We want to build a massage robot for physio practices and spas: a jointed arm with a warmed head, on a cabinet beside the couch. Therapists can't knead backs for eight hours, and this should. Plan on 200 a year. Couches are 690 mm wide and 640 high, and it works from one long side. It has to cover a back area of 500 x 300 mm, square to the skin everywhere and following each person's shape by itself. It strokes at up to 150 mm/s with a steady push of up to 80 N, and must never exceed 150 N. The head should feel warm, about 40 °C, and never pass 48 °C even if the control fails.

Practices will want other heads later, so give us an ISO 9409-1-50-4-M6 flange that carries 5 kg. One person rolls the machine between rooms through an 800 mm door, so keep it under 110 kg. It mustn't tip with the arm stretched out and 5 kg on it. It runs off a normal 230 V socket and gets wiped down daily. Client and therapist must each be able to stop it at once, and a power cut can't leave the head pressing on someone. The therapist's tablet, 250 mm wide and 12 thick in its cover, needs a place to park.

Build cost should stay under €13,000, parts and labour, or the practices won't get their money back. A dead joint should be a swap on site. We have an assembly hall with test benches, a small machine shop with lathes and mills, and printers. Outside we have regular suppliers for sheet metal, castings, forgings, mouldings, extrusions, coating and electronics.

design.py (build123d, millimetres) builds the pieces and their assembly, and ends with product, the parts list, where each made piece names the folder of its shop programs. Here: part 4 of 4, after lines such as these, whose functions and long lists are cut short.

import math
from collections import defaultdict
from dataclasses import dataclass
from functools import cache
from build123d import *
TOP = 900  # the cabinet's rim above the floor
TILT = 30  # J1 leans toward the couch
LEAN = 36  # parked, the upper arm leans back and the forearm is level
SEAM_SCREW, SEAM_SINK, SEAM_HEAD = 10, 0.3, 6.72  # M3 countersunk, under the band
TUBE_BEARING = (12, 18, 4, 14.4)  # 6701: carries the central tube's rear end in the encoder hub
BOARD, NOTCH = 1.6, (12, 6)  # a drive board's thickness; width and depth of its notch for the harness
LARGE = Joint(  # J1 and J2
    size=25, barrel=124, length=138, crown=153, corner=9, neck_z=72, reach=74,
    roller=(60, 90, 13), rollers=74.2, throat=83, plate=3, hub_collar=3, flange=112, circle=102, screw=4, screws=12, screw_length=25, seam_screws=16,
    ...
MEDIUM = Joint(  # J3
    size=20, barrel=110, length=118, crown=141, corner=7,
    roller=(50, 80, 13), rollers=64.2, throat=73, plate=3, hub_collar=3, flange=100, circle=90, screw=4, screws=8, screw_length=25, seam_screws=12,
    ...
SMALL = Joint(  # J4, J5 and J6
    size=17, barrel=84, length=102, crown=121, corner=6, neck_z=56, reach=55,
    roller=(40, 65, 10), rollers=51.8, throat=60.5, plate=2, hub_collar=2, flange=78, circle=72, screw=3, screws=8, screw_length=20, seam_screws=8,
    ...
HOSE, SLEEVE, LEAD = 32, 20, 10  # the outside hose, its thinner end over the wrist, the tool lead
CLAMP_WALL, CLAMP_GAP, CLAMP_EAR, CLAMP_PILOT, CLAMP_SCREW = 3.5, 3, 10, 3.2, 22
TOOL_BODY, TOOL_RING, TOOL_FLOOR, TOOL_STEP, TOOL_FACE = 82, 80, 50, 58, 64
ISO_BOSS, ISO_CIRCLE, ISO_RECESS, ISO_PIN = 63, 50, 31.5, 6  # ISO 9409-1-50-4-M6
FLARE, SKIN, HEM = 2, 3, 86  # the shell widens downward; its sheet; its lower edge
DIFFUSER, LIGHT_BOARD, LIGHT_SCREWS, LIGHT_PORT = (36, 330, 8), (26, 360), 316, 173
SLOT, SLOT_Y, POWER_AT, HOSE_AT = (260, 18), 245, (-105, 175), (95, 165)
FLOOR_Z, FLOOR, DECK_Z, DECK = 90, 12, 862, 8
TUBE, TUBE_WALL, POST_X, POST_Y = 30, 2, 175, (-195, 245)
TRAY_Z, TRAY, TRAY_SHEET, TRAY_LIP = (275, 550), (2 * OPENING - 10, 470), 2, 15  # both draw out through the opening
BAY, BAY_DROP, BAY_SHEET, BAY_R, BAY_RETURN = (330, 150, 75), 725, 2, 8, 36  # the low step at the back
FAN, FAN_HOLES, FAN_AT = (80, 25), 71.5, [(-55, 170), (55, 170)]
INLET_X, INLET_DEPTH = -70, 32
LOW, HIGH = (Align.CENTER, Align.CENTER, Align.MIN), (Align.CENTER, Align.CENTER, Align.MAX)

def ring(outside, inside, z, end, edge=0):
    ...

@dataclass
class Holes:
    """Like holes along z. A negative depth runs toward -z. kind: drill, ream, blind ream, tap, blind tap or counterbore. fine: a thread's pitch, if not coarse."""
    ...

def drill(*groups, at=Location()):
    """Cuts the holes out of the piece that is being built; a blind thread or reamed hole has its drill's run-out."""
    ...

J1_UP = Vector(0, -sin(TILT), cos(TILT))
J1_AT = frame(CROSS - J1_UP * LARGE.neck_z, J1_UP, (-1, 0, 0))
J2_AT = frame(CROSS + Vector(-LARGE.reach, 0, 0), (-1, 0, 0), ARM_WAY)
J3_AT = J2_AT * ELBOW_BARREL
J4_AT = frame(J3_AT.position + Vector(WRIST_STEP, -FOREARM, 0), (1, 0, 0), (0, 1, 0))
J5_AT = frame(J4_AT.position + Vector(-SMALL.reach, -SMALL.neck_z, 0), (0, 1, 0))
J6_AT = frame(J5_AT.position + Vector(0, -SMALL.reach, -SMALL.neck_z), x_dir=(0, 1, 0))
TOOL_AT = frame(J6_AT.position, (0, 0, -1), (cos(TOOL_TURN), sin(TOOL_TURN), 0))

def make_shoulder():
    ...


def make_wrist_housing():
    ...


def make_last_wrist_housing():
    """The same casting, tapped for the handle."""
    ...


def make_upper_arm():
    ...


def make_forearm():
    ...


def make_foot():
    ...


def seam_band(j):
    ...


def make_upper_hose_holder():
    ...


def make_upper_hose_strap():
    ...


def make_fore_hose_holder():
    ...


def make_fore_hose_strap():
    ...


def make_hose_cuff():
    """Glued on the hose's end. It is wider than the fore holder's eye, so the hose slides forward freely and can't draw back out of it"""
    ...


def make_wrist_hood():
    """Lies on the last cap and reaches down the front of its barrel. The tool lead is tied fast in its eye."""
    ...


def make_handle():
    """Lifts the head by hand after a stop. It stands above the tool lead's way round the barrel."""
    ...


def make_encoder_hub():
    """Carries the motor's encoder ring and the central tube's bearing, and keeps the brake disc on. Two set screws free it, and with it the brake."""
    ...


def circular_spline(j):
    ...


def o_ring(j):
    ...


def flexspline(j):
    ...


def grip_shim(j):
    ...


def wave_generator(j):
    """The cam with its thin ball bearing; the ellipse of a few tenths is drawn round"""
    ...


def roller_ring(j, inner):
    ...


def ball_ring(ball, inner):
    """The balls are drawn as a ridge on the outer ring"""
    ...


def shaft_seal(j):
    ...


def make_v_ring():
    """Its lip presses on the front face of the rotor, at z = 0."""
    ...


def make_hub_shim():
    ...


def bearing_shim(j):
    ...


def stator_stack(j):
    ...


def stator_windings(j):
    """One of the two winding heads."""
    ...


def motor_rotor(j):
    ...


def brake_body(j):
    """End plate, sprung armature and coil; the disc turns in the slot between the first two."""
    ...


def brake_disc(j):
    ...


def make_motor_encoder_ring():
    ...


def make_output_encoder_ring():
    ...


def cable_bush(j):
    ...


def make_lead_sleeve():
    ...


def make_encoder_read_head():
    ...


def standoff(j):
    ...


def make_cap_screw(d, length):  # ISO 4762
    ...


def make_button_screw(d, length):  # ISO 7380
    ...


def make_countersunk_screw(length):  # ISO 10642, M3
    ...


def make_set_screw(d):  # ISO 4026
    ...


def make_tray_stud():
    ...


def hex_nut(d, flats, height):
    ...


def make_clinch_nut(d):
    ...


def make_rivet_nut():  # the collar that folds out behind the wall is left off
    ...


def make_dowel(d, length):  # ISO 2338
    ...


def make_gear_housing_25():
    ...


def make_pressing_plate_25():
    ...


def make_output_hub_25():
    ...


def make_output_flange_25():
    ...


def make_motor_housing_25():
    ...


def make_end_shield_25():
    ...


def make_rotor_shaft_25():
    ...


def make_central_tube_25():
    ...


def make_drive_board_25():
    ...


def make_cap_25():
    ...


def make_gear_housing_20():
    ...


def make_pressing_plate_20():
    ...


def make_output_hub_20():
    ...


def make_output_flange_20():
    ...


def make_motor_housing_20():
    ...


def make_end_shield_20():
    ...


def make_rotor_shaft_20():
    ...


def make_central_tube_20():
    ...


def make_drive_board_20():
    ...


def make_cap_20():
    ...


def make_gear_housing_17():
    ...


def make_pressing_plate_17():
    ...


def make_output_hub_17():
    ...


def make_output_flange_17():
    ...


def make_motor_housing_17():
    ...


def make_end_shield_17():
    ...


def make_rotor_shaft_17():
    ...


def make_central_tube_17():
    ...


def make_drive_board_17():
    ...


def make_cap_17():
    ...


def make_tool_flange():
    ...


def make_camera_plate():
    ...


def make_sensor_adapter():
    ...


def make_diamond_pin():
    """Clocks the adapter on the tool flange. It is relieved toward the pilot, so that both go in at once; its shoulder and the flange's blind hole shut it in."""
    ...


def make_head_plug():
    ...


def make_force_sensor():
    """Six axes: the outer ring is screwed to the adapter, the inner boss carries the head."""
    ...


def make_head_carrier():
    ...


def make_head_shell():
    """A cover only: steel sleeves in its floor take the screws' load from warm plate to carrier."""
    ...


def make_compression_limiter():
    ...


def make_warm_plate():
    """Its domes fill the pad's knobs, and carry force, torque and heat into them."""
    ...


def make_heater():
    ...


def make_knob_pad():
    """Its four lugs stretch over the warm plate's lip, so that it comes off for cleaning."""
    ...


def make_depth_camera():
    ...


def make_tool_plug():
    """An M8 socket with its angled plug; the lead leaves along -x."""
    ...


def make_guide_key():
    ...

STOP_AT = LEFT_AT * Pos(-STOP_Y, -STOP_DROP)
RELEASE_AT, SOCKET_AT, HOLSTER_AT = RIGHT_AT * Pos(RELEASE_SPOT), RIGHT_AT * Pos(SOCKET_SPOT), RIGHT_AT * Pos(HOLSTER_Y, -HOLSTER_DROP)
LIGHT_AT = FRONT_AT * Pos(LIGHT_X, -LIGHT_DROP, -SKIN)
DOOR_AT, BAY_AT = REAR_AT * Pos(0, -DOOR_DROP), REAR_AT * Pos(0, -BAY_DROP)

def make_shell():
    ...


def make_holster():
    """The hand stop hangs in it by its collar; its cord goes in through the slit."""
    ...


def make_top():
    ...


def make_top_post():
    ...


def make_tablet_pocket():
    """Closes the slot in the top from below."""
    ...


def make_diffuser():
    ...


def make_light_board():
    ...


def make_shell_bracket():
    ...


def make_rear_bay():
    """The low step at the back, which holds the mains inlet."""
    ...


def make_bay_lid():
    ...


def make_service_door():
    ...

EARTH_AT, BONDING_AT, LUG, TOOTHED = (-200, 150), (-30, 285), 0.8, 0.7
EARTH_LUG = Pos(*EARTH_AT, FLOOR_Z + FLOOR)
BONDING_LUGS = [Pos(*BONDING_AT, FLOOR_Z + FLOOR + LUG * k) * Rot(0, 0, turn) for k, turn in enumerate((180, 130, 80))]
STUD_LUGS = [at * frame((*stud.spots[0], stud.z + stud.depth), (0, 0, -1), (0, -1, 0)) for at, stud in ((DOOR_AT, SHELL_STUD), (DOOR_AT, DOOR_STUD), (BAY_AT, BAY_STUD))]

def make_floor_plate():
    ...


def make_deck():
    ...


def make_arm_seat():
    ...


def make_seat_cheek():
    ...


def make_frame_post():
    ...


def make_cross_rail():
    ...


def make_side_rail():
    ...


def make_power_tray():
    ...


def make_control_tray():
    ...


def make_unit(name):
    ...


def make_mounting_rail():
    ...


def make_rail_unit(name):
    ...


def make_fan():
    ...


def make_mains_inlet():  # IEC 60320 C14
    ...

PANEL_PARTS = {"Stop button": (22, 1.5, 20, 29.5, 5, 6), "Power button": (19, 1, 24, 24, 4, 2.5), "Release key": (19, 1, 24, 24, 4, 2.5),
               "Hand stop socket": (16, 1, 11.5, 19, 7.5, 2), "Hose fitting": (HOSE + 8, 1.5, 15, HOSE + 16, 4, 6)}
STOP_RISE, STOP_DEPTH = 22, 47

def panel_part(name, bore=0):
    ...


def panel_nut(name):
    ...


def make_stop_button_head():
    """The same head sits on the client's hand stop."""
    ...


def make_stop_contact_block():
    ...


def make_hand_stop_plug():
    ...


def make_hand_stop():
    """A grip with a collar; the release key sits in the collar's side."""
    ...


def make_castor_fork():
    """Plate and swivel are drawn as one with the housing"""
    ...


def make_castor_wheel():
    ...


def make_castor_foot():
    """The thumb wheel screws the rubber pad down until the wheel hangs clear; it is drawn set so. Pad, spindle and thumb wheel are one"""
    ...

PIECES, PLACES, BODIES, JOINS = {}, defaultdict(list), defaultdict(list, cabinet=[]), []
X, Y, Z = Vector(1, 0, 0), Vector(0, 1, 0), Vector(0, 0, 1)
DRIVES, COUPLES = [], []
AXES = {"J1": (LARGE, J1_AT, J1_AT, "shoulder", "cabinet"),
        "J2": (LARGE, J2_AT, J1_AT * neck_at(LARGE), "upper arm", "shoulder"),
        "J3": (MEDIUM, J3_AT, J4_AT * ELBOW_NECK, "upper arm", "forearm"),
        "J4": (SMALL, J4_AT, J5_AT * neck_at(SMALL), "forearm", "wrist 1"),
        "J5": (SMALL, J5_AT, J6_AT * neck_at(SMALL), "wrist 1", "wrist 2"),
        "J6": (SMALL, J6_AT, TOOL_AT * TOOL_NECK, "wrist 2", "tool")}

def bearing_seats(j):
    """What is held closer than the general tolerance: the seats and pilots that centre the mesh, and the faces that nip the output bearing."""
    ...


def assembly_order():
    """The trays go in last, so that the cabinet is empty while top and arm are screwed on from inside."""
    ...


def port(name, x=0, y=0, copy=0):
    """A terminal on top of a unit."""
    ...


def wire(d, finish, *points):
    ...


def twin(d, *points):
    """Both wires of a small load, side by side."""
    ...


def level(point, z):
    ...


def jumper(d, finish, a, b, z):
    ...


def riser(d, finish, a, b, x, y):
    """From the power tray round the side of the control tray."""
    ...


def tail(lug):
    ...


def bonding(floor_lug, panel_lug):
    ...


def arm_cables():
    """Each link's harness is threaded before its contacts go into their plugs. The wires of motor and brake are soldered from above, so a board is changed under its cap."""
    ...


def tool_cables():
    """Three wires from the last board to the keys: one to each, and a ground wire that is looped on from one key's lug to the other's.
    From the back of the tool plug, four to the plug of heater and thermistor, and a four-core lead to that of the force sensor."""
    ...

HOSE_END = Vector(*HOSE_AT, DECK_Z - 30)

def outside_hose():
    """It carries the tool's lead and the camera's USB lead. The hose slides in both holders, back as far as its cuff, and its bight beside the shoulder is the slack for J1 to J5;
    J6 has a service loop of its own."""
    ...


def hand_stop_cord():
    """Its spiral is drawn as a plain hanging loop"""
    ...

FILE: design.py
def cabinet_cables():
    # All but the single earth wires and the twins are cables of two to six cores. They end in plugs on top of their units, so that a tray draws out;
    # the plugs, and the ties to the frame, are left off
    low, high, side = TRAY_Z[0] + 150, TRAY_Z[1] + 90, TRAY[0] / 2 + 14
    inlet, stop = (BAY_AT * Pos(INLET_X, 0, BAY[2] - INLET_DEPTH)).position, (STOP_AT * Pos(0, 0, -STOP_DEPTH)).position
    socket, key = (SOCKET_AT * Pos(0, 0, -SKIN - PANEL_PARTS["Hand stop socket"][4])).position, (RELEASE_AT * Pos(0, 0, -PANEL_PARTS["Release key"][2])).position
    light = (LIGHT_AT * Pos(0, LIGHT_PORT, -DIFFUSER[2] - BOARD - 6.5)).position
    mains, relay = port("Mains filter", 0, 35), port("Safety relay", 0, 40)
    power, behind = Vector(*POWER_AT, TOP - 25), POST_Y[1] + 40

    def from_side(finish, part, inward, unit, z):
        return wire(4, finish, part, part + X * inward, level(part + X * inward, z), level(unit, z), unit)

    cables = [
        wire(7, "black pvc", inlet, (inlet.X, behind, inlet.Z), (inlet.X, behind, low + 40), level(mains, low + 40), mains),
        jumper(6, "black pvc", port("Mains filter", -10, -35), port("Drive supply", -105), low),
        wire(3, "green pvc", port("Mains filter", -15, 10), level(port("Mains filter", -15, 10), low - 50), (-side, EARTH_AT[1], low - 50), (-side, EARTH_AT[1], FLOOR_Z + 50), *tail(EARTH_LUG)[::-1]),
        *[bonding(*lugs) for lugs in zip(BONDING_LUGS, STUD_LUGS)],
        jumper(6, "red pvc", port("Drive supply", 30), port("Back-up supply", 30), low - 15),
        jumper(6, "red pvc", port("Back-up supply", -7), port("Contactor", 0, -30), low - 15),
        jumper(4, "red pvc", port("Contactor", 0, 30), port("Contactor", 0, 30, 1), low - 40),
        riser(6, "red pvc", port("Contactor", 0, -30, 1), port("Arm controller", 80), side + 6, -20),
        jumper(4, "red pvc", port("Back-up supply", -60), port("Auxiliary supply", -60), low - 25),
        riser(3, "grey pvc", port("Back-up supply", -80), port("Arm controller", -55), -side, 0),
        jumper(4, "blue pvc", port("Auxiliary supply", 60), port("Terminal block", -15, -20), low - 25),
        jumper(3, "blue pvc", port("Terminal block", -15, 20), port("Safety relay", 0, 20), low),
        *[jumper(3, "yellow pvc", port("Safety relay", 0, -20 - 15 * k), port("Contactor", 0, -10, k), low + 10 * k) for k in (0, 1)],
        *[riser(3, "blue pvc", port("Terminal block", 18, -20 + 10 * k), port(unit, 30), side, 20 + 20 * k) for k, unit in enumerate(("Arm controller", "Computer", "Therapy controller", "Router"))],
        riser(3, "yellow pvc", port("Safety relay", 0, -5), port("Arm controller", -80), -side, -20),
        riser(4, "red pvc", port("Safety relay", 0, 8), port("Therapy controller", -40, -40), -side, 110),
        from_side("yellow pvc", stop, 32, relay, low + 20),
        from_side("yellow pvc", socket - Y * 3, -20, relay - Y * 10, low + 30),
        from_side("orange pvc", socket + Y * 3, -20, port("Terminal block", 5, -10), low + 10),
        from_side("orange pvc", key, -30, port("Terminal block", 5, -22), low),
        riser(3, "orange pvc", port("Terminal block", -5, -5), port("Arm controller", 15), side, 0),
        *[jumper(4, "grey pvc", port("Computer", x), port(unit, -30), high + 10 * k) for k, (x, unit) in enumerate(((-50, "Arm controller"), (-30, "Router"), (50, "Therapy controller")))],
        *[wire(d, "white pvc", HOSE_END + X * x, HOSE_END + X * x - Z * 30, level(unit, high + 50), unit) for d, x, unit in ((6, 5, port("Therapy controller", 20, -18)), (3.5, -5, port("Computer", 10)))],
        *twin(2, power, level(power, high + 60), level(port("Computer", -10), high + 60), port("Computer", -10)),
        *twin(1.6, light, light + Y * 40, level(light + Y * 40, high + 30), level(port("Therapy controller", -10), high + 30), port("Therapy controller", -10))]
    for k, (x, y) in enumerate(FAN_AT):
        fan, feed = (DOOR_AT * Pos(x, y - FAN[0] / 2, -FAN[1] / 2)).position, port("Terminal block", 10 - 14 * k, 22)
        cables += twin(1.6, fan, level(fan, low + 8), level(feed, low + 8), feed)
    return cables


def make_earth_lug():
    with BuildPart() as lug:
        Cylinder(6, LUG, align=LOW)
        with Locations((9, 0, 0)):
            Box(10, 5, LUG, align=LOW)  # the crimp barrel is drawn flat
        drill(Holes([(0, 0)], 6.4, 0, LUG))
    return lug.part


def make_toothed_washer():
    with BuildPart() as washer:
        Cylinder(5.5, TOOTHED, align=LOW)
        with PolarLocations(5.5, 12):
            Box(2.4, 0.6, TOOTHED, align=LOW, mode=Mode.SUBTRACT)
        drill(Holes([(0, 0)], 6.4, 0, TOOTHED))
    return washer.part


def copies(name, piece):
    return [at * piece for at in PLACES[name]]


if __name__ == "__main__":
    order = assembly_order()
    assembly = Compound(children=[
        *copies("Floor plate", make_floor_plate()),  # Floor plate
        *copies("Frame post", make_frame_post()),  # Frame post
        *copies("Cross rail", make_cross_rail()),  # Cross rail
        *copies("Side rail", make_side_rail()),  # Side rail
        *copies("Deck", make_deck()),  # Deck
        *copies("Seat cheek", make_seat_cheek()),  # Seat cheek
        *copies("Arm seat", make_arm_seat()),  # Arm seat
        *copies("Rivet nut M4", make_rivet_nut()),  # Rivet nut M4
        *copies("Castor fork", make_castor_fork()),  # Castor fork
        *copies("Castor wheel", make_castor_wheel()),  # Castor wheel
        *copies("Castor foot", make_castor_foot()),  # Castor foot
        *copies("Tray stud", make_tray_stud()),  # Tray stud
        *copies("Earth lug", make_earth_lug()),  # Earth lug
        *copies("Toothed washer", make_toothed_washer()),  # Toothed washer
        *copies("Power tray", make_power_tray()),  # Power tray
        *copies("Mounting rail", make_mounting_rail()),  # Mounting rail
        *copies("Mains filter", make_rail_unit("Mains filter")),  # Mains filter
        *copies("Safety relay", make_rail_unit("Safety relay")),  # Safety relay
        *copies("Contactor", make_rail_unit("Contactor")),  # Contactor
        *copies("Terminal block", make_rail_unit("Terminal block")),  # Terminal block
        *copies("Clinch nut M4", make_clinch_nut(4)),  # Clinch nut M4
        *copies("Drive supply", make_unit("Drive supply")),  # Drive supply
        *copies("Auxiliary supply", make_unit("Auxiliary supply")),  # Auxiliary supply
        *copies("Back-up supply", make_unit("Back-up supply")),  # Back-up supply
        *copies("Control tray", make_control_tray()),  # Control tray
        *copies("Arm controller", make_unit("Arm controller")),  # Arm controller
        *copies("Computer", make_unit("Computer")),  # Computer
        *copies("Therapy controller", make_unit("Therapy controller")),  # Therapy controller
        *copies("Router", make_unit("Router")),  # Router
        *copies("Shell", make_shell()),  # Shell
        *copies("Shell bracket", make_shell_bracket()),  # Shell bracket
        *copies("Diffuser", make_diffuser()),  # Diffuser
        *copies("Earth stud M6x12", make_dowel(6, 12)),  # Earth stud M6x12
        *copies("Nut M6", hex_nut(6, 10, 5.2)),  # Nut M6
        *copies("Light board", make_light_board()),  # Light board
        *copies("Rear bay", make_rear_bay()),  # Rear bay
        *copies("Clinch nut M3", make_clinch_nut(3)),  # Clinch nut M3
        *copies("Mains inlet", make_mains_inlet()),  # Mains inlet
        *copies("Hand stop socket", panel_part("Hand stop socket")),  # Hand stop socket
        *copies("Hand stop socket nut", panel_nut("Hand stop socket")),  # Hand stop socket nut
        *copies("Hand stop plug", make_hand_stop_plug()),  # Hand stop plug
        *copies("Hand stop", make_hand_stop()),  # Hand stop
        *copies("Hand stop head", make_stop_button_head()),  # Hand stop head
        *copies("Holster", make_holster()),  # Holster
        *copies("Release key", panel_part("Release key")),  # Release key
        *copies("Release key nut", panel_nut("Release key")),  # Release key nut
        *copies("Bay lid", make_bay_lid()),  # Bay lid
        *copies("Stop button", panel_part("Stop button")),  # Stop button
        *copies("Stop button nut", panel_nut("Stop button")),  # Stop button nut
        *copies("Stop button head", make_stop_button_head()),  # Stop button head
        *copies("Washer M5", ring(10, 5.3, 0, 1)),  # Washer M5
        *copies("Stop contact block", make_stop_contact_block()),  # Stop contact block
        *copies("Top", make_top()),  # Top
        *copies("Top post", make_top_post()),  # Top post
        *copies("Tablet pocket", make_tablet_pocket()),  # Tablet pocket
        *copies("Hose fitting", panel_part("Hose fitting", HOSE)),  # Hose fitting
        *copies("Hose fitting nut", panel_nut("Hose fitting")),  # Hose fitting nut

        *copies("Power button", panel_part("Power button")),  # Power button
        *copies("Power button nut", panel_nut("Power button")),  # Power button nut
        *copies("Foot", make_foot()),  # Foot
        *copies("Upper arm", make_upper_arm()),  # Upper arm
        *copies("Forearm", make_forearm()),  # Forearm
        *copies("Shoulder", make_shoulder()),  # Shoulder
        *copies("Motor housing 25", make_motor_housing_25()),  # Motor housing 25
        *copies("Rotor shaft 25", make_rotor_shaft_25()),  # Rotor shaft 25
        *copies("End shield 25", make_end_shield_25()),  # End shield 25
        *copies("Output hub 25", make_output_hub_25()),  # Output hub 25
        *copies("Stator stack 25", stator_stack(LARGE)),  # Stator stack 25
        *copies("Stator winding 25", stator_windings(LARGE)),  # Stator winding 25
        *copies("Motor rotor 25", motor_rotor(LARGE)),  # Motor rotor 25
        *copies("Wave generator 25", wave_generator(LARGE)),  # Wave generator 25
        *copies("Flexspline 25", flexspline(LARGE)),  # Flexspline 25
        *copies("Central tube 25", make_central_tube_25()),  # Central tube 25
        *copies("Drive board 25", make_drive_board_25()),  # Drive board 25
        *copies("Encoder read head", make_encoder_read_head()),  # Encoder read head
        *copies("Lead sleeve", make_lead_sleeve()),  # Lead sleeve
        *copies("V-ring", make_v_ring()),  # V-ring
        *copies("Hub shim", make_hub_shim()),  # Hub shim
        *copies("Encoder hub", make_encoder_hub()),  # Encoder hub
        *copies("Bearing 6701 inner ring", ball_ring(TUBE_BEARING, True)),  # Bearing 6701 inner ring
        *copies("Bearing 6701 outer ring", ball_ring(TUBE_BEARING, False)),  # Bearing 6701 outer ring
        *copies("Motor encoder ring", make_motor_encoder_ring()),  # Motor encoder ring
        *copies("Output encoder ring", make_output_encoder_ring()),  # Output encoder ring
        *copies("Friction shim 25", grip_shim(LARGE)),  # Friction shim 25
        *copies("Shaft seal 25", shaft_seal(LARGE)),  # Shaft seal 25
        *copies("Bearing 6805 inner ring", ball_ring(LARGE.ball, True)),  # Bearing 6805 inner ring
        *copies("Bearing 6805 outer ring", ball_ring(LARGE.ball, False)),  # Bearing 6805 outer ring
        *copies("Bearing shim 25", bearing_shim(LARGE)),  # Bearing shim 25
        *copies("Standoff M3x30", standoff(LARGE)),  # Standoff M3x30
        *copies("Brake body 25", brake_body(LARGE)),  # Brake body 25
        *copies("Brake disc 25", brake_disc(LARGE)),  # Brake disc 25
        *copies("Circular spline 25", circular_spline(LARGE)),  # Circular spline 25
        *copies("Gear housing 25", make_gear_housing_25()),  # Gear housing 25
        *copies("Crossed roller inner ring 25", roller_ring(LARGE, True)),  # Crossed roller inner ring 25
        *copies("Crossed roller outer ring 25", roller_ring(LARGE, False)),  # Crossed roller outer ring 25
        *copies("O-ring 85x2", o_ring(LARGE)),  # O-ring 85x2
        *copies("Output flange 25", make_output_flange_25()),  # Output flange 25
        *copies("Cable bush 25", cable_bush(LARGE)),  # Cable bush 25
        *copies("Pressing plate 25", make_pressing_plate_25()),  # Pressing plate 25
        *copies("Cap 25", make_cap_25()),  # Cap 25
        *copies("Seam band 25", seam_band(LARGE)),  # Seam band 25
        *copies("Motor housing 20", make_motor_housing_20()),  # Motor housing 20
        *copies("Rotor shaft 20", make_rotor_shaft_20()),  # Rotor shaft 20
        *copies("End shield 20", make_end_shield_20()),  # End shield 20
        *copies("Output hub 20", make_output_hub_20()),  # Output hub 20
        *copies("Stator stack 20", stator_stack(MEDIUM)),  # Stator stack 20
        *copies("Stator winding 20", stator_windings(MEDIUM)),  # Stator winding 20
        *copies("Motor rotor 20", motor_rotor(MEDIUM)),  # Motor rotor 20
        *copies("Wave generator 20", wave_generator(MEDIUM)),  # Wave generator 20
        *copies("Flexspline 20", flexspline(MEDIUM)),  # Flexspline 20
        *copies("Central tube 20", make_central_tube_20()),  # Central tube 20
        *copies("Drive board 20", make_drive_board_20()),  # Drive board 20
        *copies("Friction shim 20", grip_shim(MEDIUM)),  # Friction shim 20
        *copies("Shaft seal 20", shaft_seal(MEDIUM)),  # Shaft seal 20
        *copies("Bearing 6804 inner ring", ball_ring(MEDIUM.ball, True)),  # Bearing 6804 inner ring
        *copies("Bearing 6804 outer ring", ball_ring(MEDIUM.ball, False)),  # Bearing 6804 outer ring
        *copies("Bearing shim 20", bearing_shim(MEDIUM)),  # Bearing shim 20
        *copies("Brake body 20", brake_body(MEDIUM)),  # Brake body 20
        *copies("Brake disc 20", brake_disc(MEDIUM)),  # Brake disc 20
        *copies("Circular spline 20", circular_spline(MEDIUM)),  # Circular spline 20
        *copies("Gear housing 20", make_gear_housing_20()),  # Gear housing 20
        *copies("Crossed roller inner ring 20", roller_ring(MEDIUM, True)),  # Crossed roller inner ring 20
        *copies("Crossed roller outer ring 20", roller_ring(MEDIUM, False)),  # Crossed roller outer ring 20
        *copies("O-ring 70x2", o_ring(MEDIUM)),  # O-ring 70x2
        *copies("Output flange 20", make_output_flange_20()),  # Output flange 20
        *copies("Cable bush 20", cable_bush(MEDIUM)),  # Cable bush 20
        *copies("Pressing plate 20", make_pressing_plate_20()),  # Pressing plate 20
        *copies("Cap 20", make_cap_20()),  # Cap 20
        *copies("Upper hose holder", make_upper_hose_holder()),  # Upper hose holder
        *copies("Upper hose strap", make_upper_hose_strap()),  # Upper hose strap
        *copies("Motor housing 17", make_motor_housing_17()),  # Motor housing 17
        *copies("Rotor shaft 17", make_rotor_shaft_17()),  # Rotor shaft 17
        *copies("End shield 17", make_end_shield_17()),  # End shield 17
        *copies("Output hub 17", make_output_hub_17()),  # Output hub 17
        *copies("Stator stack 17", stator_stack(SMALL)),  # Stator stack 17
        *copies("Stator winding 17", stator_windings(SMALL)),  # Stator winding 17
        *copies("Motor rotor 17", motor_rotor(SMALL)),  # Motor rotor 17
        *copies("Wave generator 17", wave_generator(SMALL)),  # Wave generator 17
        *copies("Flexspline 17", flexspline(SMALL)),  # Flexspline 17
        *copies("Central tube 17", make_central_tube_17()),  # Central tube 17
        *copies("Drive board 17", make_drive_board_17()),  # Drive board 17
        *copies("Friction shim 17", grip_shim(SMALL)),  # Friction shim 17
        *copies("Shaft seal 17", shaft_seal(SMALL)),  # Shaft seal 17
        *copies("Bearing 6803 inner ring", ball_ring(SMALL.ball, True)),  # Bearing 6803 inner ring
        *copies("Bearing 6803 outer ring", ball_ring(SMALL.ball, False)),  # Bearing 6803 outer ring
        *copies("Bearing shim 17", bearing_shim(SMALL)),  # Bearing shim 17
        *copies("Standoff M3x25", standoff(SMALL)),  # Standoff M3x25
        *copies("Brake body 17", brake_body(SMALL)),  # Brake body 17
        *copies("Brake disc 17", brake_disc(SMALL)),  # Brake disc 17
        *copies("Circular spline 17", circular_spline(SMALL)),  # Circular spline 17
        *copies("Gear housing 17", make_gear_housing_17()),  # Gear housing 17
        *copies("Crossed roller inner ring 17", roller_ring(SMALL, True)),  # Crossed roller inner ring 17
        *copies("Crossed roller outer ring 17", roller_ring(SMALL, False)),  # Crossed roller outer ring 17
        *copies("O-ring 60x2", o_ring(SMALL)),  # O-ring 60x2
        *copies("Output flange 17", make_output_flange_17()),  # Output flange 17
        *copies("Cable bush 17", cable_bush(SMALL)),  # Cable bush 17
        *copies("Pressing plate 17", make_pressing_plate_17()),  # Pressing plate 17
        *copies("Cap 17", make_cap_17()),  # Cap 17
        *copies("Fore hose holder", make_fore_hose_holder()),  # Fore hose holder
        *copies("Fore hose strap", make_fore_hose_strap()),  # Fore hose strap
        *copies("Hose cuff", make_hose_cuff()),  # Hose cuff
        *copies("Seam band 20", seam_band(MEDIUM)),  # Seam band 20
        *copies("Wrist housing", make_wrist_housing()),  # Wrist housing
        *copies("Last wrist housing", make_last_wrist_housing()),  # Last wrist housing
        *copies("Seam band 17", seam_band(SMALL)),  # Seam band 17
        *copies("Wrist hood", make_wrist_hood()),  # Wrist hood
        *copies("Handle", make_handle()),  # Handle
        *copies("Sensor adapter", make_sensor_adapter()),  # Sensor adapter
        *copies("Diamond pin", make_diamond_pin()),  # Diamond pin
        *copies("Tool flange", make_tool_flange()),  # Tool flange
        *copies("Warm plate", make_warm_plate()),  # Warm plate
        *copies("Heater", make_heater()),  # Heater
        *copies("Tool plug", make_tool_plug()),  # Tool plug
        *copies("Guide key", make_guide_key()),  # Guide key
        *copies("Camera plate", make_camera_plate()),  # Camera plate
        *copies("Depth camera", make_depth_camera()),  # Depth camera
        *copies("Force sensor", make_force_sensor()),  # Force sensor
        *copies("Head carrier", make_head_carrier()),  # Head carrier
        *copies("Head shell", make_head_shell()),  # Head shell
        *copies("Compression limiter", make_compression_limiter()),  # Compression limiter
        *copies("Head plug", make_head_plug()),  # Head plug
        *copies("Knob pad", make_knob_pad()),  # Knob pad
        *copies("Service door", make_service_door()),  # Service door
        *copies("Fan", make_fan()),  # Fan
        *copies("Lock nut M4", hex_nut(4, 7, 5)),  # Lock nut M4
        *copies("Cap screw M6x12, thread lock", make_cap_screw(6, 12)),  # Cap screw M6x12, thread lock
        *copies("Cap screw M6x12", make_cap_screw(6, 12)),  # Cap screw M6x12
        *copies("Button screw M4x6", make_button_screw(4, 6)),  # Button screw M4x6
        *copies("Button screw M3x6", make_button_screw(3, 6)),  # Button screw M3x6
        *copies("Button screw M4x12", make_button_screw(4, 12)),  # Button screw M4x12
        *copies("Button screw M4x12, thread lock", make_button_screw(4, 12)),  # Button screw M4x12, thread lock
        *copies("Button screw M3x8", make_button_screw(3, 8)),  # Button screw M3x8
        *copies("Inlet screw M3x10", make_countersunk_screw(SEAM_SCREW)),  # Inlet screw M3x10
        *copies("Button screw M4x8", make_button_screw(4, 8)),  # Button screw M4x8
        *copies("Cap screw M5x16", make_cap_screw(5, 16)),  # Cap screw M5x16
        *copies("Cap screw M4x20", make_cap_screw(4, 20)),  # Cap screw M4x20
        *copies("Dowel 6x20", make_dowel(6, 20)),  # Dowel 6x20
        *copies("Cap screw M2.5x16, thread lock", make_cap_screw(2.5, 16)),  # Cap screw M2.5x16, thread lock
        *copies("Cap screw M4x35, thread lock", make_cap_screw(4, 35)),  # Cap screw M4x35, thread lock
        *copies("Cap screw M5x16, thread lock", make_cap_screw(5, 16)),  # Cap screw M5x16, thread lock
        *copies("Dowel 4x12", make_dowel(4, 12)),  # Dowel 4x12
        *copies("Button screw M3x6, thread lock", make_button_screw(3, 6)),  # Button screw M3x6, thread lock
        *copies("Cap screw M4x25, thread lock", make_cap_screw(4, 25)),  # Cap screw M4x25, thread lock
        *copies("Cap screw M4x20, thread lock", make_cap_screw(4, 20)),  # Cap screw M4x20, thread lock
        *copies("Cap screw M2.5x8", make_cap_screw(2.5, 8)),  # Cap screw M2.5x8
        *copies("Seam screw M3x10, thread lock", make_countersunk_screw(SEAM_SCREW)),  # Seam screw M3x10, thread lock
        *copies("Cap screw M3x30, thread lock", make_cap_screw(3, 30)),  # Cap screw M3x30, thread lock
        *copies("Cap screw M4x12, thread lock", make_cap_screw(4, 12)),  # Cap screw M4x12, thread lock
        *copies("Clamp screw", make_button_screw(4, CLAMP_SCREW)),  # Clamp screw
        *copies("Cap screw M2.5x12, thread lock", make_cap_screw(2.5, 12)),  # Cap screw M2.5x12, thread lock
        *copies("Dowel 3x10", make_dowel(3, 10)),  # Dowel 3x10
        *copies("Dowel 3x20", make_dowel(3, 20)),  # Dowel 3x20
        *copies("Set screw M2.5x2.5, thread lock", make_set_screw(2.5)),  # Set screw M2.5x2.5, thread lock
        *copies("Set screw M2x2, thread lock", make_set_screw(2)),  # Set screw M2x2, thread lock
        *copies("Cap screw M3x20, thread lock", make_cap_screw(3, 20)),  # Cap screw M3x20, thread lock
        *copies("Cap screw M3x16, thread lock", make_cap_screw(3, 16)),  # Cap screw M3x16, thread lock
        *copies("Button screw M3x8, thread lock", make_button_screw(3, 8)),  # Button screw M3x8, thread lock
        *copies("Cap screw M6x20, thread lock", make_cap_screw(6, 20)),  # Cap screw M6x20, thread lock
        *copies("Cap screw M8x25, thread lock", make_cap_screw(8, 25)),  # Cap screw M8x25, thread lock
        *copies("Button screw M4x35", make_button_screw(4, 35)),  # Button screw M4x35
    ])

    def hinge(name, parent, child, at, axis, limits=None):
        return {"name": name, "type": "hinge", "on": parent, "moves": child, "at": list(at.position), "axis": list(axis), **({"range": limits} if limits else {})}

    J2_PARKED, J3_PARKED = -LEAN - TILT, 90 + LEAN  # from the arm standing straight along J1
    # These are the bare arm's ranges, with no hard stops. On this cabinet the leaning foot brings the shoulder's barrel down on the rim beyond J1 = +40, so the controller
    # holds J1 between -170 and +35, and the cabinet is set off the middle of the couch to suit. With the hose on, it holds J4 and J5 to 170 and J6 to 180 each way,
    # and it keeps the links off each other and off the cabinet
    joints = [hinge("J1", "cabinet", "shoulder", J1_AT, J1_UP, [-360, 360]),
              hinge("J2", "shoulder", "upper arm", J2_AT, X, [-180 - J2_PARKED, 180 - J2_PARKED]),
              hinge("J3", "upper arm", "forearm", J3_AT, X, [-160 - J3_PARKED, 160 - J3_PARKED]),
              hinge("J4", "forearm", "wrist 1", J4_AT, X, [-360, 360]),
              hinge("J5", "wrist 1", "wrist 2", J5_AT, Y, [-360, 360]),
              hinge("J6", "wrist 2", "tool", J6_AT, Z, [-360, 360])]
    # J1 and J2 ride on the link that they move, so their rotors count the other way
    joints += [hinge(f"{name} rotor", case, f"{name} rotor", at, Vector(joint["axis"]) * (-1 if case == joint["moves"] else 1)) for (name, (_, at, _, case, _)), joint in zip(AXES.items(), joints)]

    product = {
        "name": "Massage robot, six-axis arm on a cabinet",
        "yearly": 200,
        "pieces": PIECES,
        "bodies": BODIES,
        "joins": JOINS,
        "joints": joints,
        "couples": COUPLES,
        # Rated is the motor's or the reducer's figure for running on. The bare arm's 5 kg at full stretch is a short load, as on arms of this class: about 105 N m at J2 and
        # 50 at J3, against peaks of 157 and 82. At work the arm carries its 1.5 kg head, and the client's back takes weight off it.
        "drives": DRIVES,
        "tolerances": {name: held for j in (LARGE, MEDIUM, SMALL) for name, held in bearing_seats(j).items()},
        "tools": [{"on": "Tool flange-1", "at": list((TOOL_AT * Pos(0, 0, TOOL_FACE)).position), "payload_kg": 5}],
        # Mains, 230 V 4 A: switched inlet with a T 6.3 A fuse, filter, drive supply. Earth goes to a screw of its own in the floor plate, and on to shell, door and bay.
        # 48 V, 12.5 A: drive supply, back-up supply, two contactors in series, arm controller (limited to 8 A), then the red pair through all six joints. The blue pair is their CAN bus.
        # Each drive board feeds its own motor (three yellow wires; peak 23 A at J1 and J2, 11 A at J3, 7 A at the wrist, in the phases only) and its brake
        #   (two black wires, 48 V chopped to 24 V), and carries both encoder read heads. The J6 board also reads the guide keys;
        #   it ends the bus, so its terminating jumper is closed and its onward socket stays empty.
        # 24 V, 6.3 A: auxiliary supply, fed by the back-up supply; fused terminals, then safety relay, arm controller, computer, router, both fans and therapy controller.
        #   The therapy controller feeds the light board, and through the hose the heater (0.83 A, held at 41 C), its thermistor and the force sensor.
        # 5 V, 0.4 A: the computer feeds and reads the camera by a USB lead of its own through the hose.
        # Stop: the button, the client's hand stop and the therapy controller's relay (over 120 N, or no reading from the sensor) each open both channels of the safety relay.
        #   This cuts the heater and drops both contactors at once; nothing moves on, and without 48 V all six brakes close.
        #   The therapy controller holds its relay closed, so the loss of its supply or program is a stop too. At each start and after a stop,
        #   the arm controller resets the safety relay by the yellow lead between them, once the operator confirms.
        # Power cut: the back-up supply (144 Wh) carries everything on and tells the arm controller, which lifts the head, parks the arm and shuts down.
        # Release, after a stop or a fault: while the release key on the cabinet or on the hand stop is held, the orange wires put 24 V, 1 A on the red pair, by a fuse and a diode,
        #   past contactors and arm controller. On 24 V the boards keep their bridges off and lift the brakes of J4 to J6 only, so the arm can't fall.
        #   The head then swings aside with about 25 N, or lifts by the wrist's handle with about 40 N.
        "cables": arm_cables() + tool_cables() + outside_hose() + hand_stop_cord() + cabinet_cables(),
        "order": order,
        "show": [{"move": {"J2": 45, "J3": -17, "J4": -28, "J6": -90}, "seconds": 1.2},
                 {"move": {"J2": 76, "J3": -28, "J4": -48, "J6": -180}, "seconds": 0.9},
                 {"move": {"J1": -31, "J2": 95, "J3": -55, "J4": -37, "J5": -15, "J6": 0}, "seconds": 1.3},
                 {"move": {"J1": 13, "J2": 70, "J3": -16, "J4": -53, "J5": 6, "J6": 180}, "seconds": 1.4},
                 {"move": {"J1": 0, "J2": 0, "J3": 0, "J4": 0, "J5": 0, "J6": 0}, "seconds": 1.5}],
        # The mass is an estimate: an arm of 18 kg with its foot, a head of 2 kg and a filled cabinet of 85 kg.
        "spec": {"grams": 105000, "volts": 230, "watts": 750, "hot": {"Heater-1": 45}, "mates": [["Tool flange-1", f"PCD {ISO_CIRCLE}"]]},
    }
